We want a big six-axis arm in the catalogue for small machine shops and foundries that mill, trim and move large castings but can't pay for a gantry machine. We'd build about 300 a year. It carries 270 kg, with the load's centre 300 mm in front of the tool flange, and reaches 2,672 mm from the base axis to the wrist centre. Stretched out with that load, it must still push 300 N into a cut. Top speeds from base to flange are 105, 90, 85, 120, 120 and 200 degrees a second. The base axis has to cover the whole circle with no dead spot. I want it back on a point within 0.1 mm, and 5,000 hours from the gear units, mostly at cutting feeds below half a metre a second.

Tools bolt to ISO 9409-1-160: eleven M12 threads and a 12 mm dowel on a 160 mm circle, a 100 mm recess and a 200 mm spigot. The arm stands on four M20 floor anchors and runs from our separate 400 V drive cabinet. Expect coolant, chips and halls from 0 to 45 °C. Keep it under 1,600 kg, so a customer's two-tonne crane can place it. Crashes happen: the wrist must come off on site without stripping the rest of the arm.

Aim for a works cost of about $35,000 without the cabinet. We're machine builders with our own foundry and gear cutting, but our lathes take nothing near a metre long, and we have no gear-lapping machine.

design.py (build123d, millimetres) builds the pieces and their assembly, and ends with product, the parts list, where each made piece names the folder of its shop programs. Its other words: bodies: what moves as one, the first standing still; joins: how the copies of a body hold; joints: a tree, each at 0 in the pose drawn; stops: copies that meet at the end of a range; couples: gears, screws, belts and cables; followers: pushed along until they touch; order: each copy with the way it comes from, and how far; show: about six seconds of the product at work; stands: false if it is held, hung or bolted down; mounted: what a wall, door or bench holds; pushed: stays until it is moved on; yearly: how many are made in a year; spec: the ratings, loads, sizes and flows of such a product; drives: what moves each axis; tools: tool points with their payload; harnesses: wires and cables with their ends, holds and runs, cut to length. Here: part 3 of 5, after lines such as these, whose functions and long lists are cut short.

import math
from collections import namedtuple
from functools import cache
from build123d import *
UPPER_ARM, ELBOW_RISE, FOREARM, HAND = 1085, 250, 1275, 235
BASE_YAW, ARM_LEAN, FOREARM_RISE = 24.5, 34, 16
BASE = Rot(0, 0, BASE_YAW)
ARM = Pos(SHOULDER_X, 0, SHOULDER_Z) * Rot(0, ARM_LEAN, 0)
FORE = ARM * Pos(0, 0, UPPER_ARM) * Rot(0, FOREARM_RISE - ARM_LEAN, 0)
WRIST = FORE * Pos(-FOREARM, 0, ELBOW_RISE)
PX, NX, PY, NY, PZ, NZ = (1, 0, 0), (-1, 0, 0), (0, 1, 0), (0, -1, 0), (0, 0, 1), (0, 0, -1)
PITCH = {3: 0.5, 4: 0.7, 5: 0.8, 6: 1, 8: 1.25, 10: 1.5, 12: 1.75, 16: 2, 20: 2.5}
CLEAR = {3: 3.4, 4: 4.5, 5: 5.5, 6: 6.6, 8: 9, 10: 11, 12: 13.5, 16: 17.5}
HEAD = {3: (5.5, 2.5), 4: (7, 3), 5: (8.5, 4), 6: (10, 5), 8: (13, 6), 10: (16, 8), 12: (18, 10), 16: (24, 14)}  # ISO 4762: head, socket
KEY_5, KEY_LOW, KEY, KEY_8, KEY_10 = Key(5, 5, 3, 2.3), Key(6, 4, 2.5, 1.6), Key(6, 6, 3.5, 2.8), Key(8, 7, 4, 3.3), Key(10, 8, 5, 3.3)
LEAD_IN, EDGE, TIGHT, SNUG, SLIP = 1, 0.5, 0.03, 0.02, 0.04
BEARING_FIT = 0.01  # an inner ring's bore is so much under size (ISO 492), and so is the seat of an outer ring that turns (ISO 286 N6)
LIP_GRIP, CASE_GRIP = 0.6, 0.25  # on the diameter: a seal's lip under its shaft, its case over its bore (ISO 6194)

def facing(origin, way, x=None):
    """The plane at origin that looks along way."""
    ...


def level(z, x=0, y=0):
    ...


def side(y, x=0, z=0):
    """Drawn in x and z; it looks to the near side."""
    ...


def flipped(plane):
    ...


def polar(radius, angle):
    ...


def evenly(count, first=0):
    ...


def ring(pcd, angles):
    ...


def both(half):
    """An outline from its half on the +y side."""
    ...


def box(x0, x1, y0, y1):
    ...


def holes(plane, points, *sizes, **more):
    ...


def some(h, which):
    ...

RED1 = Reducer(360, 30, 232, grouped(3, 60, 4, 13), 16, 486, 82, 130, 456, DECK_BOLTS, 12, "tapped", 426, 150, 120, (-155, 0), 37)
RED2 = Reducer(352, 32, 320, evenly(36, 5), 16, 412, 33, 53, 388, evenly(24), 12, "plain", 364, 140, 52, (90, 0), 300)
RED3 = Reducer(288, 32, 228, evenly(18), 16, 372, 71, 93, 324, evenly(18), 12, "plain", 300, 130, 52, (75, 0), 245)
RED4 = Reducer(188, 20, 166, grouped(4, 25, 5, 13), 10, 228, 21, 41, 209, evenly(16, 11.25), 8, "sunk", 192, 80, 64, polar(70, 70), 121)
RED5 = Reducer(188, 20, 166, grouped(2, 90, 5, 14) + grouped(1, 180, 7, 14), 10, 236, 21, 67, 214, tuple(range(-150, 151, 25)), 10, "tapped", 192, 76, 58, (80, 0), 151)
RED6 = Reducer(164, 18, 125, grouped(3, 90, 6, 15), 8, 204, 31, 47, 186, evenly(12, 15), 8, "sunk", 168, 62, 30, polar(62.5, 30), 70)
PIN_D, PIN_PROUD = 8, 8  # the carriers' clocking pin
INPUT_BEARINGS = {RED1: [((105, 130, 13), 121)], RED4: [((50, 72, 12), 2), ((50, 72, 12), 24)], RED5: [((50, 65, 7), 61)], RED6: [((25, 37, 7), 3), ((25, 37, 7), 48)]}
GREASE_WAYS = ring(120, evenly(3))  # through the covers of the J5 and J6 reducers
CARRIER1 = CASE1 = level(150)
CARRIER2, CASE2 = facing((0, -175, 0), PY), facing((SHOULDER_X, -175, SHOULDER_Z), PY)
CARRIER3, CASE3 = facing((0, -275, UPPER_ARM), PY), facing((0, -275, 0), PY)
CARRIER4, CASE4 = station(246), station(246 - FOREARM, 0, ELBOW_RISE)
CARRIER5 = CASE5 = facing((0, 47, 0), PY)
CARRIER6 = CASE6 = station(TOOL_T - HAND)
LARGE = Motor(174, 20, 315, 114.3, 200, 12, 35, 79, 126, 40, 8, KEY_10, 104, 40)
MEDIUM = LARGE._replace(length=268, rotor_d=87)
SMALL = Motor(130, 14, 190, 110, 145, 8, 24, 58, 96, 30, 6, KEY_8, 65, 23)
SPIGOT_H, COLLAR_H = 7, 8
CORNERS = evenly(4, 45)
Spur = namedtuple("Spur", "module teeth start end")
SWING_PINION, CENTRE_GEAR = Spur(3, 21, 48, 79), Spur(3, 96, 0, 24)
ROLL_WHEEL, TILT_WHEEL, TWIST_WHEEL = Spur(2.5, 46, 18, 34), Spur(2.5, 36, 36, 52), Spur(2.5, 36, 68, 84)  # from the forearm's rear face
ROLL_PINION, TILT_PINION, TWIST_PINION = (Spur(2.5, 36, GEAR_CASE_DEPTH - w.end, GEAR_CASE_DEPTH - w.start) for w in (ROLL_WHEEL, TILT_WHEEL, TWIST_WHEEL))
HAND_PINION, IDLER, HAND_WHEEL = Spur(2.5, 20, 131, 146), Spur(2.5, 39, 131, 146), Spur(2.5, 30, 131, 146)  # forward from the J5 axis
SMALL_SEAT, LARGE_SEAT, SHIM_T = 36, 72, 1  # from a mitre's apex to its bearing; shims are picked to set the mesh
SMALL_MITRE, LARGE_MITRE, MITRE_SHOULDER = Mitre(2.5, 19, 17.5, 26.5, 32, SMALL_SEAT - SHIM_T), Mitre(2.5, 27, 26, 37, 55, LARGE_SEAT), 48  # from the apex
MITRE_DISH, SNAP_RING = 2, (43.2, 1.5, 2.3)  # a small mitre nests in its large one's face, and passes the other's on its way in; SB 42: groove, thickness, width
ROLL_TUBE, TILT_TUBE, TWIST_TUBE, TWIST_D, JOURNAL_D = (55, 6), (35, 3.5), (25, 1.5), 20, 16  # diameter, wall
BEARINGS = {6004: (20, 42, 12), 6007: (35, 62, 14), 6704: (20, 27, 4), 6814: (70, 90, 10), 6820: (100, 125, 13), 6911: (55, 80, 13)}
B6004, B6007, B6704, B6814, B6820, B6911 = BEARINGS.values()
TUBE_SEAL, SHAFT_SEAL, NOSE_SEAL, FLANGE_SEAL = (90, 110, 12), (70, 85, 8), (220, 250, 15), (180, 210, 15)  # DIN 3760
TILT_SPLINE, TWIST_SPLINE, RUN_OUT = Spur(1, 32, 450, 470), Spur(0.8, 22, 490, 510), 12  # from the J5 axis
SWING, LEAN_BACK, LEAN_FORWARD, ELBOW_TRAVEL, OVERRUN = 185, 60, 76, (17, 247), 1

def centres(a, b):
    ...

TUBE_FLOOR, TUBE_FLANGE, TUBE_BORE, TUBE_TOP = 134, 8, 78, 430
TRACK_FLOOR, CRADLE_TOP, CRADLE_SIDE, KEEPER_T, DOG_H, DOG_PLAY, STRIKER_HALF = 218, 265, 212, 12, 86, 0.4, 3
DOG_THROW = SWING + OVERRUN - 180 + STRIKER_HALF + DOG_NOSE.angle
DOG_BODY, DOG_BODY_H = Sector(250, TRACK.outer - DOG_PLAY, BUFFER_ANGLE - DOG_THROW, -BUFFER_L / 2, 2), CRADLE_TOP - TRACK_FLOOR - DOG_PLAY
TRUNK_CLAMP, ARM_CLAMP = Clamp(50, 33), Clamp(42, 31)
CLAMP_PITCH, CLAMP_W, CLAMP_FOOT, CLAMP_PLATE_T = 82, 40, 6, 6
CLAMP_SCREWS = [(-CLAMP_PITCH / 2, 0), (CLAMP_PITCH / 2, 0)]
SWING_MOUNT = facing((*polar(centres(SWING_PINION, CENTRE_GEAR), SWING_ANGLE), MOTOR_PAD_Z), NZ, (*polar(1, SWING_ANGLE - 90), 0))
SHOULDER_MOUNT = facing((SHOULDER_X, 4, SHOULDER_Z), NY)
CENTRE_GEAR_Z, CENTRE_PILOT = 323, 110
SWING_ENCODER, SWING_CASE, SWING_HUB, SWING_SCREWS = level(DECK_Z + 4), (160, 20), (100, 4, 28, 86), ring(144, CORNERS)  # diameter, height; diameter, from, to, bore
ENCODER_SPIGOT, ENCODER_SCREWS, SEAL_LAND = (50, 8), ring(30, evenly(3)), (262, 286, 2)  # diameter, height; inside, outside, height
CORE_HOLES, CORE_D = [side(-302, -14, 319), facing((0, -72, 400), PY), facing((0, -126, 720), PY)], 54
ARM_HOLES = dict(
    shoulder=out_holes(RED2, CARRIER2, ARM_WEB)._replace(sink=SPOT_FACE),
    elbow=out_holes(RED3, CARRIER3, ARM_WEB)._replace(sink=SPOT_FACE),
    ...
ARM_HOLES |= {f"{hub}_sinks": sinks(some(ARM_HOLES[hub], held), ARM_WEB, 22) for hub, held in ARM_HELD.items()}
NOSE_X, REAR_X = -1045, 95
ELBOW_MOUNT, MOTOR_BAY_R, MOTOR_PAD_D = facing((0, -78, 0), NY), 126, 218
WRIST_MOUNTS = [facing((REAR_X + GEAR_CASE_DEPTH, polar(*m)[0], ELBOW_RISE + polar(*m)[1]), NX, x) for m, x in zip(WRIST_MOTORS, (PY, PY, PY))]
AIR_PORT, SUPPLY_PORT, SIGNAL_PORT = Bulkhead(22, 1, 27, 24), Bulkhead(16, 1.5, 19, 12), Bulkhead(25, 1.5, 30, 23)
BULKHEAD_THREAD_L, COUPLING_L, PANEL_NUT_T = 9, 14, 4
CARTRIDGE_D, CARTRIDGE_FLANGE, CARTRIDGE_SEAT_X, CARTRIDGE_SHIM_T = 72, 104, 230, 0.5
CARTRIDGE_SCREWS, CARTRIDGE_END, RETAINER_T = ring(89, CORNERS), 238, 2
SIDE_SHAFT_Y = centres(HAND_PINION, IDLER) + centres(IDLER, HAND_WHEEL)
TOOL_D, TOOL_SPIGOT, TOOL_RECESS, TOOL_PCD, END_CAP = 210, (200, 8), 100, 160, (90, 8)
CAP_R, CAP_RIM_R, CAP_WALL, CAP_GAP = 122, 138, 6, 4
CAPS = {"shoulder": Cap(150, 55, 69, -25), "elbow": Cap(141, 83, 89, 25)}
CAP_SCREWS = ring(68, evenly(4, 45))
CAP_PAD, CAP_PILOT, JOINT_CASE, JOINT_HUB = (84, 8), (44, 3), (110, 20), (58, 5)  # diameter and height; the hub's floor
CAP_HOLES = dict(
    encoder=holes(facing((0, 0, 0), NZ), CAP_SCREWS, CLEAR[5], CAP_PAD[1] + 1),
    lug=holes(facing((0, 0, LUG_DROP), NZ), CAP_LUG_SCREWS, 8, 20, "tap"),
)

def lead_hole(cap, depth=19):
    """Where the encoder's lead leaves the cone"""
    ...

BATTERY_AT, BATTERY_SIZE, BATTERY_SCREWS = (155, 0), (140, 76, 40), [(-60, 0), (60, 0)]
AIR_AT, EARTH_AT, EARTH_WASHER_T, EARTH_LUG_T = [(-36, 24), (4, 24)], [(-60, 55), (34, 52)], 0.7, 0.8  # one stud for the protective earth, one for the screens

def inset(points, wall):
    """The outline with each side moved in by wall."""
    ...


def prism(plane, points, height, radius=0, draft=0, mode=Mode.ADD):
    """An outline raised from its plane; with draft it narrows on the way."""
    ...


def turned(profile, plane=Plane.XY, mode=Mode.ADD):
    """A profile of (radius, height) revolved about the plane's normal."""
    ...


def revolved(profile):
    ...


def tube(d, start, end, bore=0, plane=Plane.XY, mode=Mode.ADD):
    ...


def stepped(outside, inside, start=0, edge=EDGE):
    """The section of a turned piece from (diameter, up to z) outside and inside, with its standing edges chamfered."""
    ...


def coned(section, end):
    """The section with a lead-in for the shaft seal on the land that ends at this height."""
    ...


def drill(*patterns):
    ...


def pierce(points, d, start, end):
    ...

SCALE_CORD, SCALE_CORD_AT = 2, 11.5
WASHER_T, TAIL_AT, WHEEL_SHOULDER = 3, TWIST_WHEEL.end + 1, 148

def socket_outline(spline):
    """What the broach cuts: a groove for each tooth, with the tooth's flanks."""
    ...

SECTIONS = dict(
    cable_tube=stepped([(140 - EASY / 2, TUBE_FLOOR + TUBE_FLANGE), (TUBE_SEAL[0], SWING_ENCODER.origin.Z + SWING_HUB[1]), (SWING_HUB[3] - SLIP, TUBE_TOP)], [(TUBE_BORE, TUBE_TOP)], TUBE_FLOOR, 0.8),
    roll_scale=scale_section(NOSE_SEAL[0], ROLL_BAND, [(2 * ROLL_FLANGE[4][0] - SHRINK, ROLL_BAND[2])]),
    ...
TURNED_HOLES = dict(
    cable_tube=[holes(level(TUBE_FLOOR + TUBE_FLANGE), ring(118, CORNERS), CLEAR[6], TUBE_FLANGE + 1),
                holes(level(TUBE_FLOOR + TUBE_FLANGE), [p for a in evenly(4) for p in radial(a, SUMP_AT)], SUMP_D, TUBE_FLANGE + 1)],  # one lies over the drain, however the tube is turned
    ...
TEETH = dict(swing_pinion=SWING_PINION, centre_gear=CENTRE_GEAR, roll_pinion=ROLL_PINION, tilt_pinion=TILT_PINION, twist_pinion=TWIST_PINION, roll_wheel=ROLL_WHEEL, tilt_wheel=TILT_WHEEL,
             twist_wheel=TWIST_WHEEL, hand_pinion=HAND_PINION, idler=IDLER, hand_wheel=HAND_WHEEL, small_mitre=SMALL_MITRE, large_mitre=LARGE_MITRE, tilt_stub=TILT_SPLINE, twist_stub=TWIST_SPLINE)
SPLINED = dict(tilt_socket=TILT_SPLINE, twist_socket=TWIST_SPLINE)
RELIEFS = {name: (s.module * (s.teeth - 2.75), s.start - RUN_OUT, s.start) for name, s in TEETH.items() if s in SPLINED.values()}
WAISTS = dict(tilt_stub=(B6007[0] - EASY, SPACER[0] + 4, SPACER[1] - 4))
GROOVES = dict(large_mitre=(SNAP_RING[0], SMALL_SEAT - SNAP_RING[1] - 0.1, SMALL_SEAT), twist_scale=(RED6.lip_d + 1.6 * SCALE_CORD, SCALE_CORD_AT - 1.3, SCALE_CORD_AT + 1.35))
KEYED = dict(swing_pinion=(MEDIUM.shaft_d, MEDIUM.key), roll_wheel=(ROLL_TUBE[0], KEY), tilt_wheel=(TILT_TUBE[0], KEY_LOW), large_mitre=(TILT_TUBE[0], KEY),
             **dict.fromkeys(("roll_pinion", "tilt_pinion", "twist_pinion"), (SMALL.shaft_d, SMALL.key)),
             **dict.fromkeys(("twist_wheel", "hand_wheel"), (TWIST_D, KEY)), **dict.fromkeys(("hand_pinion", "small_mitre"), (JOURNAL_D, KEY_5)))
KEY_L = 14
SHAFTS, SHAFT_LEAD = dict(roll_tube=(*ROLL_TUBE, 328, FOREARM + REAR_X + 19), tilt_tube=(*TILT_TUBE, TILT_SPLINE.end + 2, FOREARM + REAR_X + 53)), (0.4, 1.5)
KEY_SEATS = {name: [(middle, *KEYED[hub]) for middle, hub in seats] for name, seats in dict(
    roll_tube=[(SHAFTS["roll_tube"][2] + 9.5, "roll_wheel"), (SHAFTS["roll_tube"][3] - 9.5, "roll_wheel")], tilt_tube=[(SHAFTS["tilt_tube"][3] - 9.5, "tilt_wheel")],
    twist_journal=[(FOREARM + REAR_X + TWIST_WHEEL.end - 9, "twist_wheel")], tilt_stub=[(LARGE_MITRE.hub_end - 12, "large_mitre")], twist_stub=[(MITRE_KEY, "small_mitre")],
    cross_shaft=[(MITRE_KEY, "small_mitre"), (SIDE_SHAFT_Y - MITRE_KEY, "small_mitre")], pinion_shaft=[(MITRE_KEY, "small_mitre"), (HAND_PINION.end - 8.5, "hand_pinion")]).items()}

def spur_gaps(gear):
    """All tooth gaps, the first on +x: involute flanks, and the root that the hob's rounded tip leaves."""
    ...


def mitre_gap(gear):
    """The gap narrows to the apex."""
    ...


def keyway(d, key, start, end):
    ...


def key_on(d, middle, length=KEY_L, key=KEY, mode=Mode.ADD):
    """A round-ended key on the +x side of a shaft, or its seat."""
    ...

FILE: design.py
def shaft_section(name):
    (d, wall, start, end), (fall, length) = SHAFTS[name], SHAFT_LEAD
    r, hollow = d / 2, d / 2 - wall
    return [(r - fall, start), (r, start + length), (r, end - length), (r - fall, end), (hollow, end), (hollow, start)]


def round_piece(name):
    with BuildPart() as part:
        turned(shaft_section(name) if name in SHAFTS else SECTIONS[name])
        for d, start, end in (cuts[name] for cuts in (RELIEFS, WAISTS) if name in cuts):
            tube(2 * d, start, end, d, mode=Mode.SUBTRACT)
        if name in GROOVES:
            tube(*GROOVES[name], mode=Mode.SUBTRACT)
        if name in SPLINED:
            prism(level(SPLINED[name].start - RUN_OUT), socket_outline(SPLINED[name]), 4 * RUN_OUT, mode=Mode.SUBTRACT)
        gear = TEETH.get(name)
        if isinstance(gear, Spur):
            extrude(spur_gaps(gear), gear.end - gear.start, dir=PZ, mode=Mode.SUBTRACT)
        elif gear:
            gap = mitre_gap(gear)
            with PolarLocations(0, gear.teeth, 180 / gear.teeth):  # a tooth stands over the keyway
                add(gap, mode=Mode.SUBTRACT)
        if name in KEYED:
            keyway(*KEYED[name], min(z for r, z in SECTIONS[name]), max(z for r, z in SECTIONS[name]))
        for middle, d, size in KEY_SEATS.get(name, ()):
            key_on(d, middle, key=size, mode=Mode.SUBTRACT)
        drill(*TURNED_HOLES.get(name, ()))
    return part.part


def make_cable_tube():
    return round_piece("cable_tube")


def make_roll_scale():
    return round_piece("roll_scale")


def make_twist_scale():
    return round_piece("twist_scale")


def make_tool_flange():
    return round_piece("tool_flange")


def make_swing_pinion():
    return round_piece("swing_pinion")


def make_centre_gear():
    return round_piece("centre_gear")


def make_roll_pinion():
    return round_piece("roll_pinion")


def make_tilt_pinion():
    return round_piece("tilt_pinion")


def make_twist_pinion():
    return round_piece("twist_pinion")


def make_roll_wheel():
    return round_piece("roll_wheel")


def make_tilt_wheel():
    return round_piece("tilt_wheel")


def make_twist_wheel():
    return round_piece("twist_wheel")


def make_small_mitre():
    return round_piece("small_mitre")


def make_large_mitre():
    return round_piece("large_mitre")


def make_neck_cartridge():
    return round_piece("neck_cartridge")


def make_stub_spacer():
    return round_piece("stub_spacer")


def flange_ring(thickness, bore_d):
    with BuildPart() as part:
        tube(CARTRIDGE_FLANGE, 0, thickness, bore_d)
        pierce(CARTRIDGE_SCREWS, CLEAR[5], 0, thickness)
    return part.part


def make_bearing_retainer():
    return flange_ring(RETAINER_T, B6007[1] - 6)


def make_cartridge_shim():
    return flange_ring(CARTRIDGE_SHIM_T, CARTRIDGE_D + 0.5)


def make_cross_shaft():
    return round_piece("cross_shaft")


def make_pinion_shaft():
    return round_piece("pinion_shaft")


def make_hand_pinion():
    return round_piece("hand_pinion")


def make_pinion_sleeve():
    return round_piece("pinion_sleeve")


def make_idler():
    return round_piece("idler")


def make_idler_stud():
    return round_piece("idler_stud")


def make_hand_wheel():
    return round_piece("hand_wheel")


def make_large_end_washer():
    return make_ring(42, 0, WASHER_T, CLEAR[8])


def make_small_end_washer():
    return make_ring(28, 0, WASHER_T, CLEAR[6])


def make_roll_tube():
    return round_piece("roll_tube")


def make_tilt_tube():
    return round_piece("tilt_tube")


def make_twist_shaft():
    return round_piece("twist_shaft")


def make_twist_journal():
    return round_piece("twist_journal")


def make_tilt_stub():
    return round_piece("tilt_stub")


def make_twist_stub():
    return round_piece("twist_stub")


def make_tilt_socket():
    return round_piece("tilt_socket")


def make_twist_socket():
    return round_piece("twist_socket")


# Bought parts


@cache
def make_screw(m, length):
    head, socket = HEAD[m]
    with BuildPart() as part:
        turned([(0, -length), (m / 2 - 0.6, -length), (m / 2, 0.6 - length), (m / 2, 0), (head / 2, 0), (head / 2, 0.9 * m), (0.44 * head, m), (0, m)])
        prism(level(m), ring(socket / math.cos(math.pi / 6), evenly(6)), -0.55 * m, mode=Mode.SUBTRACT)
    return part.part


def make_countersunk_screw(m, length):
    with BuildPart() as part:
        turned([(0, -length), (0.4 * m, -length), (m / 2, 0.1 * m - length), (m / 2, -0.62 * m), (1.12 * m, 0), (0, 0)])
        prism(Plane.XY, ring(0.625 * m / math.cos(math.pi / 6), evenly(6)), -0.4 * m, mode=Mode.SUBTRACT)
    return part.part


def make_set_screw(m, length):
    with BuildPart() as part:
        turned(stepped([(m, 0)], None, -length))
        prism(Plane.XY, ring(m / 2 / math.cos(math.pi / 6), evenly(6)), -min(m / 2, 6), mode=Mode.SUBTRACT)
    return part.part


def make_ring(d, start, end, bore_d=0):
    with BuildPart() as part:
        tube(d, start, end, bore_d)
    return part.part


def make_snap_ring():
    d, thickness, width = SNAP_RING
    with BuildPart() as part:
        tube(d, -thickness, 0, d - 2 * width)
        prism(Plane.XY, box(0, d, -5, 5), -thickness, mode=Mode.SUBTRACT)
    return part.part


def make_nut(m, flats, height):
    with BuildPart() as part:
        prism(Plane.XY, ring(flats / math.cos(math.pi / 6), evenly(6)), height)
        tube(m, 0, height, mode=Mode.SUBTRACT)
    return part.part


def make_lock_nut(m, flats, height, collar):
    with BuildPart() as part:
        add(make_nut(m, flats, height))
        tube(flats - 1, height, height + collar, m)
    return part.part


PLUG_D, PLUG_L = 10, 8


def make_grease_plug():
    """DIN 906; its 1:16 taper is drawn parallel"""
    return make_set_screw(PLUG_D, PLUG_L)


def make_parallel_key(size):
    with BuildPart() as part:
        with BuildSketch():
            SlotOverall(KEY_L, size.width)
        extrude(amount=size.height)
        chamfer(part.faces().filter_by(Axis.Z).edges(), 0.3)
    return part.part


def balls(size):
    """Radius of a bearing's ball circle, and of a ball."""
    d, outer, width = size
    return (d + outer) / 4, 0.145 * (outer - d)


def bearing_ring(size, d, bore_d):
    circle, ball = balls(size)
    with BuildPart() as part:
        tube(d, 0, size[2], bore_d)
        with Locations((0, 0, size[2] / 2)):
            Torus(circle, ball + TIGHT, mode=Mode.SUBTRACT)
    return part.part


def make_bearing_inner(size):
    d, outer, width = size
    return bearing_ring(size, d + 0.32 * (outer - d), d - BEARING_FIT)


def make_bearing_cage(size):
    """The balls, on the band that spaces them."""
    circle, ball = balls(size)
    with BuildPart() as part:
        tube(2 * circle + 0.7 * ball, -0.5, 0.5, 2 * circle - 0.7 * ball, level(size[2] / 2))
        with Locations((0, 0, size[2] / 2)), PolarLocations(circle, round(1.6 * circle / ball), 10):
            Sphere(ball)
    return part.part


def make_bearing_outer(size):
    d, outer, width = size
    return bearing_ring(size, outer, outer - 0.32 * (outer - d))


def make_lip_seal(size):
    d, outer, width = size
    section = [(0.93, 0), (1, 0.1), (1, 1), (0.72, 1), (0.72, 0.3), (0.35, 0.3), (0.35, 0.9), (0.2, 0.9), (0, 0.72), (0.2, 0.3), (0.22, 0)]
    with BuildPart() as part:
        turned([((d + a * (outer - d)) / 2, b * width) for a, b in section])
    return part.part


def make_shaft_seal(size):
    """As sold: the lip is smaller than its shaft, the case larger than its bore."""
    d, outer, width = size
    return make_lip_seal((d - LIP_GRIP, outer + CASE_GRIP, width))

def make_face_seal(bore_d, d, height):
    """As sold: its back on z = 0, its free lip at height."""
    with BuildPart() as part:
        turned([(bore_d / 2, 0), (d / 2, 0), (d / 2, height / 2), (d / 2 - 1, height / 2), (d / 2, height), (d / 2 - 1.2, height), (d / 2 - 2.5, height / 2), (bore_d / 2, height / 2)])
    return part.part


CAP_SEAL, WRIST_SEAL = (2 * (CAP_RIM_R - CAP_WALL), 2 * CAP_RIM_R, CAP_GAP + 1), (RED5.lip_d - 4, 218, 11.5)


def make_end_cap():
    """Its back on z = 0, open toward +z."""
    d, width = END_CAP
    with BuildPart() as part:
        tube(d + CASE_GRIP, 0, width)
        tube(d - 6, 1.5, width, mode=Mode.SUBTRACT)
    return part.part


def make_core_plug():
    with BuildPart() as part:
        turned(stepped([(CORE_D + 2, 0), (CORE_D + 10, 3)], [(CORE_D - 10, -2), (0, 3)], -12, 1))
    return part.part


def make_grommet():
    with BuildPart() as part:
        turned(stepped([(12.5, 0.6), (16, 2.6)], [(6, 2.6)], -9))
    return part.part


def make_tube_grommet():
    """A cap on the cable tube that leaves the whole bore free, with a flared mouth. Its ring of soft bristles, which keeps chips out, isn't drawn"""
    seat, clear = SWING_HUB[3] / 2 - 1, TUBE_BORE / 2
    with BuildPart() as part:
        turned([(seat + 0.5, -5), (seat + 5, -5), (seat + 5, 9), (clear + 4, 9), (clear + 1, 6), (clear, 3), (clear, 0), (seat, 0), (seat, -4)])
    return part.part


def make_harness_clamp(size):
    """Its hinge, catch and rubber lining are drawn as one ring"""
    with BuildPart() as part:
        with BuildSketch(Plane.XZ):
            Rectangle(CLAMP_PITCH + 14, CLAMP_FOOT, align=(Align.CENTER, Align.MIN))
            with Locations((0, size.rise)):
                Circle(size.rise - 1)
                Circle(size.bore / 2, mode=Mode.SUBTRACT)
        extrude(amount=CLAMP_W / 2, both=True)
        pierce(CLAMP_SCREWS, CLEAR[6], 0, CLAMP_FOOT)
    return part.part


CLIP_T, CLIP_REACH = 2, 16


def make_clip(d):
    with BuildPart() as part:
        with BuildSketch(Plane.YZ):
            Polygon(*box(-8, CLIP_REACH, 0, CLIP_T), align=None)
            with Locations((CLIP_REACH, d / 2 + CLIP_T)):
                Circle(d / 2 + CLIP_T - 0.2)
                Circle(d / 2, mode=Mode.SUBTRACT)
        extrude(amount=8, both=True)
        pierce([(0, 0)], CLEAR[8], 0, CLIP_T)
    return part.part


def make_tool_socket(port):
    """A full coupling at each end; the tool's passes through the plate and the nut."""
    tool_end, arm_end, mouth = -BULKHEAD_THREAD_L - COUPLING_L, 4 + COUPLING_L, 0.7 * port.end_d
    return revolved(stepped([(port.end_d, -BULKHEAD_THREAD_L), (port.thread, 0), (port.flats + 1, 4), (port.end_d, arm_end)], [(mouth, tool_end + 3), (2, arm_end - 3), (mouth, arm_end)], tool_end))


def make_joint_encoder_case():
    """Its stator coupling's face on z = 0"""
    with BuildPart() as part:
        turned(stepped([JOINT_CASE], [(CAP_PILOT[0], 8.5), (JOINT_HUB[0] + 0.06, JOINT_CASE[1])]))
        pierce(CAP_SCREWS, 5, 0, 11)
    return part.part


def make_joint_encoder_hub():
    """A cup over the arm's spigot, whose end is z = 0"""
    with BuildPart() as part:
        turned(stepped([JOINT_HUB], [(ENCODER_SPIGOT[0], 0), (0, JOINT_HUB[1])], 1 - ENCODER_SPIGOT[1]))
        pierce(ENCODER_SCREWS, CLEAR[4], 0, JOINT_HUB[1])
    return part.part


SWING_SOCKET = side(-97, 0, SWING_CASE[1] / 2)
HUB_SCREWS = [holes(facing((*polar(SWING_HUB[0] / 2, a), SWING_HUB[2] - 5), (*polar(1, a), 0)), [(0, 0)], 4, 8, "tap") for a in (-30, -120)]


def make_swing_encoder_case():
    with BuildPart() as part:
        turned(stepped([SWING_CASE], [(TUBE_SEAL[1] + 2, SWING_HUB[1]), (SWING_HUB[0] + 0.06, SWING_CASE[1])], edge=1))
        tube(8, -20, 0, plane=SWING_SOCKET)
        pierce(SWING_SCREWS, CLEAR[5], 0, SWING_CASE[1])
    return part.part


def make_swing_encoder_hub():
    with BuildPart() as part:
        tube(*SWING_HUB)
        drill(*HUB_SCREWS)
    return part.part


PROBE_L, HEAD_GAP = 45, 1


def make_barrel_head():
    """Its window on z = 0, its M8 socket at the other end."""
    with BuildPart() as part:
        turned(stepped([(8, PROBE_L)], None))
    return part.part


INTERFACE_SIZE = (-50, 32, -25, 25), 34


def make_interface_box():
    with BuildPart() as part:
        prism(Plane.XY, box(*INTERFACE_SIZE[0]), INTERFACE_SIZE[1], 4)
        pierce([(-10, 0), (20, 0)], CLEAR[5], 0, INTERFACE_SIZE[1])
    return part.part


def make_panel_socket(socket):
    (length, width), (hood, height) = socket.flange, socket.hood
    insert = inset(box(-socket.cut[0] / 2, socket.cut[0] / 2, -socket.cut[1] / 2, socket.cut[1] / 2), 0.5)
    with BuildPart() as part:
        prism(Plane.XY, box(-length / 2, length / 2, -width / 2, width / 2), 5, 4)
        prism(Plane.XY, box(-hood / 2, hood / 2, -width / 2, width / 2), height, 4)
        prism(Plane.XY, insert, -16, 3)
        prism(level(height), insert, -12, 3, mode=Mode.SUBTRACT)
        pierce(socket.screws, CLEAR[socket.m], 0, 5)
    return part.part


def make_battery_box():
    length, width, height = BATTERY_SIZE
    with BuildPart() as part:
        prism(Plane.XY, box(-length / 2, length / 2, -width / 2, width / 2), 5, 6)
        prism(Plane.XY, box(18 - length / 2, length / 2 - 18, -width / 2, width / 2), height, 6)
        tube(16, -14, 0)
        pierce(BATTERY_SCREWS, CLEAR[4], 0, 5)
    return part.part


def make_air_fitting():
    with BuildPart() as part:
        prism(Plane.XY, ring(30, evenly(6)), 8)
        turned(stepped([(AIR_PORT.thread, 0), (AIR_PORT.end_d, 18)], None, -22))
        tube(8, -22, 18, mode=Mode.SUBTRACT)
    return part.part


def octagon(flats, corner):
    """A square whose corners are bevelled at that distance from its middle."""
    a, b = flats / 2, corner * math.sqrt(2) - flats / 2
    return both([(-a, b), (-b, a), (b, a), (a, b)])


def notched(a, b):
    """A square of half width a whose corners are cut out from b on."""
    return both([(-a, b - 6), (-b, b), (6 - b, a), (b - 6, a), (b, b), (a, b - 6)])


def motor_inside(motor):
    """Bore of the frame, rotor diameter, and where the winding ends."""
    return 0.86 * motor.square, motor.rotor_d, -0.72 * motor.length


def motor_bearings(motor):
    return -motor.flange, 2 - motor.length


def power_sockets(motor):
    """The large motor has two windings side by side, each with a socket of its own"""
    spots = {LARGE: [(36, 75), (36, 240)], MEDIUM: [(-34, 70)], SMALL: [(0, 70)]}[motor]
    return [facing((motor.square / 2 + 18, y, z - motor.length), PX) for y, z in spots]


def brake_socket(motor):
    return facing((motor.square / 2 + 10, (motor.square - SMALL.square) / 2, 28 - motor.length), PX)


def encoder_socket(motor):
    return facing((motor.cap_d / 2 + 8, 0, -motor.length - motor.cap_l / 2), PX)


SPIGOT_CORD, SPIGOT_GROOVE = 2, (1.6, 2.8)  # depth, width


def make_motor_o_ring(motor):
    with BuildPart() as part:
        with Locations((0, 0, SPIGOT_H / 2)):
            Torus(motor.spigot / 2 - SPIGOT_GROOVE[0] + SPIGOT_CORD / 2, SPIGOT_CORD / 2)
    return part.part


def make_scale_o_ring():
    with BuildPart() as part:
        Torus((GROOVES["twist_scale"][0] - SCALE_CORD) / 2, SCALE_CORD / 2)
    return part.part


def make_motor_frame(motor):
    half = motor.square / 2
    with BuildPart() as part:
        prism(Plane.XY, box(-half, half, -half, half), -motor.flange, 10)
        prism(Plane.XY, notched(half - 1, motor.pcd / 2 / math.sqrt(2) - motor.m), -motor.length, 5)
        turned(stepped([(motor.spigot - SLIP, SPIGOT_H)], None, -2))
        tube(motor.spigot, -SPIGOT_GROOVE[1] / 2, SPIGOT_GROOVE[1] / 2, motor.spigot - 2 * SPIGOT_GROOVE[0], level(SPIGOT_H / 2), Mode.SUBTRACT)
        for socket in power_sockets(motor):
            tube(motor.socket_d + 3, -22, 0, plane=socket)
        tube(14, -14, 0, plane=brake_socket(motor))
        tube(motor_inside(motor)[0], 10 - motor.length, -motor.flange, mode=Mode.SUBTRACT)
        tube(motor.shaft_d + 7, -motor.length, SPIGOT_H, mode=Mode.SUBTRACT)
        for z in motor_bearings(motor):
            tube(2 * motor.shaft_d + 0.06, z - 0.05, z + 8.05, mode=Mode.SUBTRACT)
        pierce(ring(motor.pcd, CORNERS), CLEAR[motor.m], -motor.flange, 0)
    return part.part


def make_motor_stator(motor):
    bore_d, rotor_d, end = motor_inside(motor)
    return make_ring(bore_d, end, -motor.flange, rotor_d + 2)


def make_motor_bearing(motor):
    return make_ring(2 * motor.shaft_d, 0, 8, motor.shaft_d + 6.06)


def make_motor_brake(motor):
    bore_d, rotor_d, end = motor_inside(motor)
    return make_ring(0.85 * bore_d, 10 - motor.length, end - 8, motor.shaft_d + 7)


def make_motor_rotor(motor):
    bore_d, rotor_d, end = motor_inside(motor)
    with BuildPart() as part:
        turned(stepped([(motor.shaft_d + 6, end + 12), (rotor_d, -motor.flange - 12), (motor.shaft_d + 6, COLLAR_H), (motor.shaft_d, motor.shaft_l - 0.5)], None, -motor.length - 8))
        key_on(motor.shaft_d, (COLLAR_H + motor.shaft_l) / 2, motor.shaft_l - 20, motor.key)
        tube(motor.end_m, motor.shaft_l - 22, motor.shaft_l, mode=Mode.SUBTRACT)
    return part.part


def make_motor_encoder(motor):
    with BuildPart() as part:
        prism(level(-motor.length), octagon(motor.cap_d, 0.6 * motor.cap_d), -motor.cap_l, 10)
        chamfer(part.edges().group_by(Axis.Z)[0], 4)
        tube(15, -12, 0, plane=encoder_socket(motor))
        tube(motor.shaft_d + 8, -motor.length - 9, -motor.length, mode=Mode.SUBTRACT)
    return part.part


Works = namedtuple("Works", "case_r race_r crank_r band seal bearings width discs disc_t gears input_d")
ECCENTRIC, CRANKS, CORD = 1.5, evenly(3), 3


def works(red):
    """Radii and heights inside a reducer: seal, main bearings, two cycloid discs, three cranks with their spur gears. Lobes and teeth aren't drawn"""
    case_r = round(0.465 * red.pilot_d) - 3
    race_r, first, last = round(0.88 * case_r), red.lip_t + 1, red.length - max(red.out_m * (red is RED1), round(0.11 * red.length))
    seal, width = round(0.1 * (last - first)), round(0.2 * (last - first))
    disc_t = (last - first - seal - 2 * width - 3) / 2
    low = first + seal + width + 1
    return Works(case_r, race_r, round((race_r + red.bore / 2) / 2), race_r - red.bore / 2, seal, (first + seal, last - width), width, (low, low + disc_t + 1), disc_t, last, red.bore - 0.1)


def posts(red, grow, start, end, mode):
    w = works(red)
    with BuildSketch(level(start)) as sketch:
        for a in CRANKS:
            with BuildLine(mode=Mode.PRIVATE):
                middle = CenterArc((0, 0), w.crank_r, a + 39, 42)
            SlotArc(middle, 0.36 * w.band + 2 * grow)
    extrude(sketch.sketch, end - start, dir=PZ, mode=mode)


def make_reducer_case(red):
    w, groove = works(red), red.flange_to + 2
    outside = [(red.pilot_d, red.flange_from)] * (red.flange_from > red.lip_t + 1) + [(red.flange_d, red.flange_to), (red.pilot_d - SLIP, red.length - 1)]
    with BuildPart() as part:
        turned(stepped(outside, [(2 * w.case_r, w.bearings[0] + w.width), (2 * w.race_r + 9, w.bearings[1]), (2 * w.case_r, red.length - 1)], red.lip_t + 1, 1))
        tube(red.pilot_d, groove, groove + CORD + 1, red.pilot_d - 2 * CORD + 1, mode=Mode.SUBTRACT)
        points = ring(red.case_pcd, red.case_angles)
        if red.grip == "tapped":
            pierce(points, red.case_m, red.flange_to - 3 * red.case_m, red.flange_to)
        else:
            pierce(points, CLEAR[red.case_m], red.flange_from, red.flange_to)
        if red.grip == "sunk":
            pierce(points, HEAD[red.case_m][0] + 1, red.flange_from, red.flange_from + red.case_m + 1)
    return part.part


def make_reducer_carrier(red):
    w = works(red)
    with BuildPart() as part:
        turned(stepped([(red.lip_d, red.lip_t), (2 * w.race_r, w.bearings[0] + w.width)], None))
        posts(red, 0, red.lip_t, w.gears, Mode.ADD)
        tube(2 * w.race_r, w.bearings[1], w.gears)
        tube(red.bore, 0, red.length, mode=Mode.SUBTRACT)
        for (d, outer, width), z in INPUT_BEARINGS.get(red, ()):
            tube(outer, z, z + width, mode=Mode.SUBTRACT)
        if red is RED5:
            tube(B6911[1], 0, MITRE_SHOULDER + SHIM_T + B6911[2] - CARRIER5.origin.Y, mode=Mode.SUBTRACT)
        tube(PIN_D, -PIN_PROUD, 0, plane=level(0, *red.pin_at))
        pierce(ring(2 * w.crank_r, CRANKS), 0.3 * w.band, red.lip_t + 2, w.gears)
        pierce(ring(red.out_pcd, red.out_angles), *((CLEAR[red.out_m], 0, w.gears) if red is RED1 else (red.out_m, 0, red.lip_t - 1)))
    return part.part


def make_reducer_bearing(red):
    w = works(red)
    return make_ring(2 * w.case_r, 0, w.width, 2 * w.race_r + 0.06)


def make_input_bearing(red):
    d, outer, width = INPUT_BEARINGS[red][0][0]
    return make_ring(outer, 0, width, d + 0.06)


def make_reducer_seal(red):
    w = works(red)
    return make_shaft_seal((2 * w.race_r, 2 * w.case_r, w.seal))


def make_reducer_o_ring(red):
    with BuildPart() as part:
        with Locations((0, 0, red.flange_to + 4)):
            Torus((red.pilot_d - CORD + 1) / 2, CORD / 2)
    return part.part


def make_reducer_cover(red, bore_d, thickness):
    """Guards the cranks' gears on the input side, and lets the grease through."""
    with BuildPart() as part:
        turned(stepped([(red.pilot_d - 1, red.length + thickness)], [(2 * works(red).case_r, red.length + 0.3), (bore_d, red.length + thickness)], red.length - 1))
        pierce(GREASE_WAYS, 20, red.length, red.length + thickness)
    return part.part


def make_reducer_disc(red):
    w = works(red)
    with BuildPart() as part:
        tube(2 * w.race_r + 5, 0, w.disc_t, red.bore + 4)
        posts(red, ECCENTRIC + 1, 0, w.disc_t, Mode.SUBTRACT)
        pierce(ring(2 * w.crank_r, CRANKS), 0.5 * w.band, 0, w.disc_t)
    return part.part


def make_reducer_crank(red):
    w = works(red)
    with BuildPart() as part:
        turned(stepped([(0.3 * w.band, w.gears + 1), (2 * w.crank_r - w.input_d - 0.6, red.length)], None, red.lip_t + 2))
        for z, way in zip(w.discs, (1, -1)):
            tube(0.5 * w.band, z, z + w.disc_t, plane=level(0, way * ECCENTRIC))
    return part.part


def make_swing_input():
    top, [((d, outer, width), z)] = CENTRE_GEAR_Z - CASE1.origin.Z, INPUT_BEARINGS[RED1]
    with BuildPart() as part:
        turned(stepped([(d, z + width), (d + 7, z + width + 1), (works(RED1).input_d, RED1.length + 4), (170, top), (CENTRE_PILOT - SLIP, top + 4)], [(94, top + 4)], z))
        pierce(ring(148, evenly(6)), 8, top - 18, top)
    return part.part


def make_input_gear(motor):
    """Sits on the shaft of the J2 or J3 motor."""
    end = motor.shaft_l + 12
    with BuildPart() as part:
        turned(stepped([(works(RED2).input_d, end)], [(motor.shaft_d, motor.shaft_l), (44, end)], COLLAR_H))
        keyway(motor.shaft_d, motor.key, COLLAR_H, motor.shaft_l)
    return part.part


def make_roll_input():
    """The nose's shaft seal runs on its hub, so the roll tube passes the lip without touching it."""
    seat, ((d, outer, width), front), (_, rear) = SHAFTS["roll_tube"][2] - CARRIER4.origin.X, *INPUT_BEARINGS[RED4]
    end = seat + 20
    with BuildPart() as part:
        turned(coned(stepped([(d + 6, front), (d, rear + width), (d + 6, works(RED4).gears + 1), (works(RED4).input_d, RED4.length + 1), (SHAFT_SEAL[0], end)], [(40, seat), (ROLL_TUBE[0] - TIGHT, end)]), end))
        keyway(ROLL_TUBE[0], KEY, seat, end)
    return part.part


def make_tilt_input():
    face, end, [((d, outer, width), z)] = CARRIER5.origin.Y, SIDE_SHAFT_Y - SMALL_SEAT, INPUT_BEARINGS[RED5]
    with BuildPart() as part:
        turned(stepped([(TILT_TUBE[0], LARGE_MITRE.hub_end - face), (d, z + width), (d + 5, z + width + 1), (works(RED5).input_d, end - face)], [(23, end - face - B6004[2]), (B6004[1], end - face)], 2))
        key_on(TILT_TUBE[0], 13)
    return part.part


def make_twist_input():
    end, ((d, outer, width), front), (_, rear) = -CASE6.origin.X, *INPUT_BEARINGS[RED6]
    with BuildPart() as part:
        turned(stepped([(d + 3, front), (d, front + width), (d + 3, rear), (d, rear + width + 1), (works(RED6).input_d, RED6.length), (d + 1, end - WHEEL_SHOULDER), (TWIST_D, end - HAND_WHEEL.start)], None, 1.5))
        key_on(TWIST_D, end - 140)
    return part.part


# Every copy: its body and its place
PIECES, COPIES = {}, {}
YELLOW, GREY, BLACK, RED, STEEL, BLACKENED, RUBBER = "#f8d305 paint", "#303236 paint", "black paint", "#c8201c plastic", "steel", "blackened steel", "black rubber"
IRON, CAST_ALU, ALU, GEAR_STEEL, SHAFT_STEEL, PLATE, SHEET, STAINLESS = "ductile iron", "aluminium A356", "aluminium 6061-T6", "case-hardening steel 16MnCr5", "steel C45", "mild steel S235", "steel DC01", "stainless steel 303"
SHAFTING, ALLOY, WELDABLE = "hardened shaft steel", "alloy steel 42CrMo4", "structural steel S355"
HERE, UPSIDE_DOWN = Location(), Rot(180, 0, 0)
FRAMES = {"base": BASE, "turret": HERE, "upper arm": ARM, "forearm": FORE, "wrist": WRIST, "hand": WRIST, "flange": WRIST}


def copy(name, body, *places):
    """Adds copies, placed in the frame of their body, and gives their names."""
    known = COPIES.setdefault(name, [])
    known += [(body, FRAMES[body] * (p.location if isinstance(p, Plane) else p)) for p in places or [HERE]]
    return [f"{name}-{k + 1}" for k in range(len(known) - max(len(places), 1), len(known))]


def made(name, material, finish, body, *places, tapped=()):
    key = name.lower().replace(" ", "_")
    PIECES[name] = {"folder": key, "material": material, "finish": finish, "threads": threads(*tapped, *TURNED_HOLES.get(key, ()))}
    return copy(name, body, *places)


def bought(name, what, body, *places, **more):
    PIECES[name] = {"bought": what, **more}
    return copy(name, body, *places)


def threads(*patterns, male=False):
    return [{"male": male, "d": h.d, "pitch": h.pitch or PITCH[h.d], "from": tuple(p), "to": tuple(p - h.way * h.depth)} for h in patterns if h.kind == "tap" for p in h.at]


def screws(m, length, body, pattern, lift=0, frame=HERE):
    """Cap screws whose heads bear at lift above the mouths of these holes, and the step that drives them."""
    frame = frame.location if isinstance(frame, Plane) else frame
    places = [frame * facing(p + pattern.way * lift, pattern.way).location for p in pattern.at]
    return put(bought(f"Screw M{m}x{length}", f"ISO4762 M{m}x{length}", body, *places, finish=BLACKENED), PZ, length + 3)


def place_of(name):
    piece, _, number = name.rpartition("-")
    return COPIES[piece][int(number) - 1][1]


def point(frame, at=(0, 0, 0)):
    return tuple(round(v, 3) for v in (frame * Pos(at)).position)


def heading(frame, way=PZ):
    return tuple(round(v, 6) for v in (frame * Pos(way)).position - frame.position)


def put(names, way, travel, like=None):
    """A step of the order; way is in the coordinates of the first copy, or of like."""
    return {"put": names, "from": heading(place_of(like or names[0]), way), "travel": travel}


def group(name, steps, way, travel):
    """Built aside, then put in along way in the coordinates of its first copy."""
    first = next(s["put"][0] for s in steps if "put" in s and s["put"][0][0] != "@")
    return [{"group": name, "steps": steps}, put([f"@{name}"], way, travel, first)]


# Cap screws are class 12.9 and get thread-locker, which also seals those that reach a gear room. The bolted faces of the gear rooms
# (reducer carriers, cable tube, gear case, output housing) get a film of anaerobic flange sealant; neither is drawn
JOINTS, COUPLES, JOINS = [], [], []


def axis(name, on, moves, plane, travel):
    frame = FRAMES[on] * plane.location
    JOINTS.append({"name": name, "type": "hinge", "on": on, "moves": moves, "at": point(frame), "axis": heading(frame), "range": travel})


def spindle(name, on, plane, phase=0, at=0, cages=()):
    """A body that spins about the plane's normal."""
    frame = FRAMES[on] * plane.location * Rot(0, 0, phase)
    for parent, body in zip([on, *cages], [*cages, name]):
        FRAMES[body] = frame
        JOINTS.append({"name": body, "type": "hinge", "on": parent, "moves": body, "at": point(frame, (0, 0, at)), "axis": heading(frame)})


def couple(follows, drive, ratio, *between, **more):
    COUPLES.append({"follows": follows, "drive": drive, "ratio": ratio, "between": between, **more})


def pressed(names, into, way, travel, how="press"):
    JOINS.extend([name, into, how] for name in names)
    return put(names, way, travel)


def meshing(on, plane, teeth, mate, mate_teeth):
    """The phase at which a spur gear on that plane meshes with one on the body mate."""
    own, other = FRAMES[on] * plane.location, FRAMES[mate]
    bearing = lambda a, b: math.degrees(math.atan2(*tuple((a.inverse() * b).position)[1::-1]))
    sense = round(Vector(heading(own)).dot(Vector(heading(other))))
    return (bearing(own, other) + (sense * mate_teeth * bearing(other, own) + 180) / teeth) % (360 / teeth)


def bearing(size, inner_body, outer_body, z, shaft, housing, cage_body=None, frame=None):
    """A ball bearing from z on the inner body's axis."""
    # Shoulders, hubs and end screws locate the rings. Outer rings that stand still have a transition fit, drawn size on size
    number = next(n for n, sizes in BEARINGS.items() if sizes == size)
    what, grams = "ball bearing {} 2RS, {} x {} x {}".format(number, *size), 0.004 * (size[1] ** 2 - size[0] ** 2) * size[2]
    at, names = (frame or FRAMES[inner_body]) * Pos(0, 0, z), []
    for part, body, share in (("inner", inner_body, 0.35), ("outer", outer_body, 0.51), ("cage", cage_body or outer_body, 0.14)):
        names += bought(f"Bearing {number} {part}", what, body, FRAMES[body].inverse() * at, finish=STEEL, material="steel", grams=round(share * grams))
    JOINS.extend([name, seat, "press"] for name, seat in zip(names, (shaft, housing)))
    return names


def seal(name, size, body, *places):
    return bought(name, "rotary shaft seal {} x {} x {}, DIN 3760 type A, FKM".format(*size), body, *places, material="rubber FKM", finish=RUBBER, grams=round(0.0016 * (size[1] ** 2 - size[0] ** 2) * size[2]))


def plug(body, port):
    thread = threads(holes(Plane.XY, [(0, 0)], PLUG_D, PLUG_L, "tap", pitch=1), male=True)
    places = [facing(p, port.way) for p in port.at]
    return put(bought("Grease plug", "taper screw plug DIN906 M10x1, steel, hexagon socket 5", body, *places, finish=BLACKENED, material=PLATE, grams=3.9, threads=thread), PZ, 12)


def earth_washer(body, place):
    return put(bought("Earth washer", "serrated lock washer DIN6798 A 6.4", body, place, finish=STEEL, material="steel", grams=0.35), PZ, 20)


def earth_screw(body, hole):
    """The washer sits on bare metal, masked for painting; the wire's ring terminal lies between it and the head."""
    return [earth_washer(body, facing(hole.at[0], hole.way)), put(bought("Earth screw", "ISO4762 M6x12", body, facing(hole.at[0], hole.way).offset(EARTH_WASHER_T + EARTH_LUG_T), finish="zinc steel"), PZ, 15)]


def key(shaft, body, k=0, travel=8):
    middle, d, size = KEY_SEATS[shaft][k]
    grams = round(0.00785 * size.height * size.width * (KEY_L - 0.215 * size.width), 1)
    return put(bought(f"Parallel key {size.width}x{size.height}", f"parallel key DIN6885 A {size.width} x {size.height} x {KEY_L}, steel C45", body, facing((d / 2 - size.sunk, 0, middle), PX, PZ), finish=STEEL, material=SHAFT_STEEL, grams=grams), PZ, travel)


SHIMS = {20: 28, 55: 68}  # DIN 988: bore, outside


def shim(d, body, place, way=NZ, travel=25):
    return put(bought(f"Shim {d}", f"shim ring DIN988 {d} x {SHIMS[d]} x {SHIM_T}", body, place, finish=STEEL, material="steel", grams=round(0.0062 * (SHIMS[d] ** 2 - d ** 2), 1)), way, travel)


def end_washer(body, plane, m=6):
    washer = made("Large end washer" if m == 8 else "Small end washer", PLATE, BLACKENED, body, plane)
    return [put(washer, PZ, 16), screws(m, {6: 12, 8: 20}[m], body, holes(plane, [(0, 0)], m, 0), WASHER_T)]


MOTORS = {LARGE: ("Large", "AC servo motor 400 V 10 kW, 63 N m, 160 N m peak, 4500 rpm, 46 A, with 90 V 100 N m brake and absolute encoder", 48000),
          MEDIUM: ("Medium", "AC servo motor 400 V 5.5 kW, 36 N m, 108 N m peak, 3500 rpm, 21 A, with 90 V 50 N m brake and absolute encoder", 35000),
          SMALL: ("Small", "AC servo motor 400 V 2.5 kW, 15 N m, 45 N m peak, 3800 rpm, 9 A, with 90 V 18 N m brake and absolute encoder", 14000)}


def motor(size, on, mount, rotor, turn):
    word, what, grams = MOTORS[size]
    at = mount.location * Rot(0, 0, turn)
    parts = (("frame", BLACK, 0.25), ("stator", "copper", 0.42), ("brake", STEEL, 0.13), ("encoder", RED, 0.02))
    names = [n for part, finish, share in parts for n in bought(f"{word} motor {part}", what, on, at, finish=finish, grams=round(share * grams))]
    for end, z in zip(("front", "rear"), motor_bearings(size)):
        body = next(b for b in (rotor.replace("rotor", f"{end} bearing"), rotor) if b in FRAMES)
        names += bought(f"{word} motor bearing", what, body, Pos(0, 0, z), finish=STEEL, material="steel", grams=round(0.004 * grams))
    return names + bought(f"{word} motor rotor", what, rotor, finish=STEEL, material="steel", grams=round(0.18 * grams), threads=threads(holes(level(size.shaft_l - 0.5), [(0, 0)], size.end_m, 21, "tap")))


REDUCERS = {RED1: ("J1", "hollow cycloidal reducer 37:1, 4900 N m", 128000), RED2: ("J2", f"cycloidal reducer {RED2.ratio}:1, 9000 N m at 15 rpm, 15000 N m at 2.7 rpm", 100000), RED3: ("J3", f"cycloidal reducer {RED3.ratio}:1, 7000 N m", 68000),
            RED4: ("J4", "hollow cycloidal reducer 121:1, 1800 N m", 14500), RED5: ("J5", "hollow cycloidal reducer 151:1, 1800 N m", 17500), RED6: ("J6", "cycloidal reducer 70:1, 1000 N m", 11000)}


def reducer(red, case_body, case, carrier_body, carrier, case_finish=BLACKENED):
    joint, what, grams = REDUCERS[red]
    w, case, carrier = works(red), case.location, carrier.location
    part = lambda name, share, body, *places, finish=STEEL, material="steel", **more: bought(f"{joint} reducer {name}", what, body, *places, finish=finish, material=material, grams=round(share * grams), **more)
    in_case = [holes(level(red.flange_to), ring(red.case_pcd, red.case_angles), red.case_m, 3 * red.case_m, "tap")] * (red.grip == "tapped")
    in_carrier = [holes(Plane.XY, ring(red.out_pcd, red.out_angles), red.out_m, red.lip_t - 1, "tap")._replace(way=Vector(NZ))] * (red is not RED1)
    return [*part("case", 0.27, case_body, case, finish=case_finish, threads=threads(*in_case)), *part("carrier", 0.47, carrier_body, carrier, finish=BLACKENED, threads=threads(*in_carrier)),
            *part("main bearing", 0.025, case_body, *(case * Pos(0, 0, z) for z in w.bearings)),
            *part("seal", 0.002, case_body, case * Pos(0, 0, red.lip_t + 1), finish=RUBBER, material="rubber FKM"), *part("O-ring", 0.0004, case_body, case, finish=RUBBER, material="rubber FKM"),
            *part("disc", 0.06, carrier_body, *(carrier * Pos(way * ECCENTRIC, 0, z) for z, way in zip(w.discs, (1, -1)))),
            *part("crank", 0.012, carrier_body, *(carrier * Pos(*p) for p in ring(2 * w.crank_r, CRANKS))),
            *(name for size, z in INPUT_BEARINGS.get(red, ()) for name in part("input bearing", 0.004, carrier_body, carrier * Pos(0, 0, z)))]


def reducer_input(red, body, grams, place=HERE, **more):
    return bought(f"{REDUCERS[red][0]} reducer input", REDUCERS[red][1], body, place, finish=STEEL, material="steel", grams=grams, **more)


def reducer_cover(red, case, grams):
    return bought(f"{REDUCERS[red][0]} reducer cover", REDUCERS[red][1], "hand", case, finish=STEEL, material="steel", grams=grams)


CLAMPS = []


def clamp(body, place, length=16, size=ARM_CLAMP):
    place = place.location if isinstance(place, Plane) else place
    names = bought(f"Harness clamp {size.bore}", f"hinged harness clamp {size.bore} mm, rubber-lined steel", body, place, finish=BLACK, material="steel", grams=220)
    CLAMPS.append((names[0], size))
    return [put(names, PZ, 20), screws(6, length, body, holes(Plane.XY, CLAMP_SCREWS, 6, 0), CLAMP_FOOT, place)]


def clipped(length, body, pattern, lift, which, d, toward, frame=HERE):
    """M8 screws, some of which also hold a cable clip whose loop lies toward that side."""
    frame, held, side_way = frame.location if isinstance(frame, Plane) else frame, some(pattern, which), Vector(toward)
    places = [frame * Plane(p + held.way * lift, side_way.cross(held.way), held.way).location for p in held.at]
    clips = bought(f"Cable clip {d}", f"P-clip {d} mm, rubber-lined steel", body, *places, finish=BLACK, material="steel", grams=4 + d // 2)
    free = some(pattern, set(range(len(pattern.at))) - set(which))
    return [put(clips, PZ, 20), screws(8, length, body, held, lift + CLIP_T, frame), *(screws(8, length, body, free, lift, frame) for _ in free.at[:1])]


BULKHEADS = {AIR_PORT: ("Air fitting", "bulkhead push-in fitting 12 mm", "Panel nut"),
             SUPPLY_PORT: ("Tool supply socket", "M12 L-coded panel feed-through socket, 5 x 16 A, 63 V", "Panel nut M16"),
             SIGNAL_PORT: ("Tool socket", "M23 panel feed-through socket, 19 poles", "Panel nut M25")}

def bulkheads(port, body, sheet_t, places):
    """Fittings through a sheet, each with a nut behind it."""
    (name, what, nut), size = BULKHEADS[port], f"M{port.thread}x{port.pitch}"
    fine = lambda male, start, length: threads(holes(level(start), [(0, 0)], port.thread, length, "tap", pitch=port.pitch), male=male)
    return [put(bought(name, f"{what}, {size}", body, *places, finish="nickel", material="brass", grams=2.5 * port.end_d, threads=fine(True, 0, BULKHEAD_THREAD_L)), PZ, 30),
            put(bought(nut, f"panel nut {size}", body, *(p * Pos(0, 0, -sheet_t) * UPSIDE_DOWN for p in places), finish="nickel", material="brass", grams=port.flats // 4, threads=fine(False, PANEL_NUT_T, PANEL_NUT_T)), PZ, 25)]


def barrel_head(body, window, wall):
    """Screwed in until its gap is right, then locked by a nut on the wall that lies so far behind its window."""
    thread = threads(holes(level(PROBE_L), [(0, 0)], 8, PROBE_L, "tap", pitch=1), male=True)
    return [put(bought("Barrel read head", "optical encoder read head M8x1, 5 V, serial, IP67, with M8 socket", body, window, finish=BLACKENED, material="steel", grams=12, threads=thread), PZ, 30),
            put(bought("Head nut", "ISO4035 M8x1", body, window.offset(wall), finish=BLACKENED), PZ, 25)]


ENCODER = "absolute angle encoder {} mm, hollow shaft {}, with its own bearings and a stator coupling, 5 V, serial, IP67"


def encoder_cap(name, body, at, seat, *bracket):
    """The encoder's hub turns with the upper arm. The cap, on a bracket from the neighbouring link, only keeps its case from turning: the coupling takes up run-out and the bracket's give."""
    at, cap, what = at.location, CAPS[name.lower()], ENCODER.format(JOINT_CASE[0], ENCODER_SPIGOT[0])
    encoder = (bought("Joint encoder hub", what, "upper arm", seat.offset(ENCODER_SPIGOT[1]), finish="stainless steel", material="steel", grams=140)
               + bought("Joint encoder case", what, body, at * Pos(0, 0, CAP_PAD[1]), finish=BLACK, material="aluminium", grams=450, threads=threads(holes(facing((0, 0, 0), NZ), CAP_SCREWS, 5, 11, "tap"))))
    inner = [put(made(f"{name} cap", CAST_ALU, YELLOW, body, at, tapped=CAP_HOLES.values()), PZ, 20),
             pressed(bought("Grommet", "rubber grommet 6 x 12", body, at * lead_hole(cap).location, finish=RUBBER, material="rubber NBR", grams=2), f"{name} cap-1", PZ, 15),
             pressed(bought("Cap seal", "face lip seal {} x {} x {}, FKM".format(*CAP_SEAL), body, at * Pos(0, 0, cap.depth), finish=RUBBER, material="rubber FKM", grams=25), f"{name} cap-1", PZ, 10, "glue")]
    return [put(encoder, PZ, 60), screws(4, 12, "upper arm", ARM_HOLES[f"{name.lower()}_encoder"], JOINT_HUB[1]),
            *group(f"{name.lower()} cap", inner, NZ, 120), screws(5, 16, body, CAP_HOLES["encoder"], 0, at), *bracket]


ELBOW_OPEN = 90 - ARM_LEAN + FOREARM_RISE
axis("J1", "base", "turret", level(230), (BASE_YAW - SWING, BASE_YAW + SWING))
axis("J2", "turret", "upper arm", flipped(CASE2.offset(80)), (ARM_LEAN - LEAN_BACK, ARM_LEAN + LEAN_FORWARD))
axis("J3", "upper arm", "forearm", CARRIER3.offset(75), [end - ELBOW_OPEN for end in ELBOW_TRAVEL])
axis("J4", "forearm", "wrist", CASE4.offset(45), (-210, 210))
axis("J5", "wrist", "hand", CASE5.offset(45), (-125, 125))
axis("J6", "hand", "flange", CASE6.offset(40), (-360, 360))
axis("stop dog", "base", "stop dog", level(TRACK_FLOOR + DOG_BODY_H / 2), (0, 2 * DOG_THROW))
FRAMES["stop dog"] = BASE * Pos(0, 0, TRACK_FLOOR) * Rot(0, 0, -DOG_THROW)

# Rotors, shafts and gears. The wrist's shafts run through J4 and J5, so they turn with these axes too
ALONG_FOREARM, ACROSS_WRIST = facing((0, 0, 0), PX, NY), facing((0, 0, 0), PY)
spindle("J1 centre gear", "turret", level(CENTRE_GEAR_Z), at=40)
spindle("J1 rotor", "turret", SWING_MOUNT, meshing("turret", SWING_MOUNT, SWING_PINION.teeth, "J1 centre gear", CENTRE_GEAR.teeth))
spindle("J2 rotor", "turret", SHOULDER_MOUNT)
spindle("J3 rotor", "forearm", ELBOW_MOUNT)
spindle("J4 tube", "forearm", facing((-FOREARM, 0, ELBOW_RISE), PX, NY), at=FOREARM + REAR_X - 8)
spindle("J5 input", "wrist", ACROSS_WRIST, at=90)
spindle("J5 tube", "wrist", ALONG_FOREARM, at=80)
spindle("J6 pinion shaft", "hand", facing((0, SIDE_SHAFT_Y, 0), NX, NY), at=42)
IDLER_AT, TWIST_AT = facing((0, centres(IDLER, HAND_WHEEL), 0), NX), facing((0, 0, 0), NX)
spindle("J6 idler", "hand", IDLER_AT, meshing("hand", IDLER_AT, IDLER.teeth, "J6 pinion shaft", HAND_PINION.teeth), 137)
spindle("J6 input", "hand", TWIST_AT, meshing("hand", TWIST_AT, HAND_WHEEL.teeth, "J6 idler", IDLER.teeth), 180)
spindle("J6 cross shaft", "hand", ACROSS_WRIST, at=42)
spindle("J6 shaft", "wrist", ALONG_FOREARM, at=42, cages=["J6 shaft cage"])
for k, (joint, mate, wheel) in enumerate((("J4", "J4 tube", ROLL_WHEEL), ("J5", "J5 tube", TILT_WHEEL), ("J6", "J6 shaft", TWIST_WHEEL))):
    spindle(f"{joint} rotor", "forearm", WRIST_MOUNTS[k], meshing("forearm", WRIST_MOUNTS[k], ROLL_PINION.teeth, mate, wheel.teeth), cages=[f"{joint} front bearing", f"{joint} rear bearing"][:k])

couple("J1 centre gear", "J1", -RED1.ratio, "J1 reducer input-1", "J1 reducer crank-1", unit=True)
couple("J1 rotor", "J1 centre gear", CENTRE_GEAR.teeth / SWING_PINION.teeth, "Swing pinion-1", "Centre gear-1")
couple("J2 rotor", "J2", RED2.ratio, "J2 reducer input-1", "J2 reducer carrier-1", unit=True)
couple("J3 rotor", "J3", RED3.ratio, "J3 reducer input-1", "J3 reducer carrier-1", unit=True)
couple("J4 tube", "J4", RED4.ratio, "J4 reducer input-1", "J4 reducer carrier-1", unit=True)
couple("J4 rotor", "J4 tube", ROLL_WHEEL.teeth / ROLL_PINION.teeth, "Roll pinion-1", "Roll wheel-1")
couple("J5 input", "J5", 1 - RED5.ratio, "J5 reducer input-1", "J5 reducer cover-1", unit=True)
couple("J5 tube", "J5 input", -1, "Large mitre-1", "Large mitre-2")
couple("J5 front bearing", "J5 tube", 1, "Tilt pinion-1", "Tilt wheel-1")
couple("J5 rotor", "J4", 1, "Tilt pinion-1", "Tilt wheel-1")
couple("J6 input", "J6", -RED6.ratio, "J6 reducer input-1", "J6 reducer carrier-1", unit=True)
couple("J6 idler", "J6 input", -HAND_WHEEL.teeth / IDLER.teeth, "Idler-1", "Hand wheel-1")
couple("J6 pinion shaft", "J6 idler", -IDLER.teeth / HAND_PINION.teeth, "Hand pinion-1", "Idler-1")
couple("J6 cross shaft", "J6 pinion shaft", 1, "Small mitre-3", "Small mitre-4")
couple("J6 shaft cage", "J5", -1, "Small mitre-1", "Small mitre-2")
couple("J6 shaft", "J6 cross shaft", -1, "Small mitre-1", "Small mitre-2")
couple("J6 front bearing", "J6 shaft", 1, "Twist pinion-1", "Twist wheel-1")
couple("J6 rear bearing", "J6 shaft cage", 1, "Twist pinion-1", "Twist wheel-1")
couple("J6 rotor", "J4", 1, "Twist pinion-1", "Twist wheel-1")


def gear(name, body, place=HERE):
    return made(name, GEAR_STEEL, STEEL, body, place)


def geared_motor(joint, size, on, mount, pattern, pinion, turn=0):
    """A motor gets its O-ring and its pinion (H7 on k6, keyed, held by the end screw) on the bench, and goes in by its spigot."""
    rotor = f"{joint} rotor"
    o_ring = bought(f"O-ring {size.spigot - 4:.0f}", f"O-ring {size.spigot - 4:.0f} x {SPIGOT_CORD}, FKM", on, mount, finish=RUBBER, material="rubber FKM", grams=2)
    steps = [put(motor(size, on, mount, rotor, turn), NZ, 20), put(o_ring, PZ, 90), put(pinion, PZ, 90), *end_washer(rotor, level(size.shaft_l), size.end_m)]
    return [*group(f"{joint} motor", steps, NZ, 110), screws(size.m, {12: 40, 8: 30}[size.m], on, pattern, size.flange)]


def from_the_side(step):
    """Screws round a neck of the wrist housing: each is brought in front of its hole from the side."""
    way = Vector(step["from"])
    for name in step["put"]:
        out = place_of(name).position - WRIST.position
        yield {"put": [name], "path": [tuple(way * step["travel"]), tuple((out - way * out.dot(way)).normalized() * 120)]}


def stop_pads(name, body, casting, faces):
    return [pressed(made(name, "rubber NBR", RUBBER, body, face), casting, PZ, 10, "glue") for face in faces]
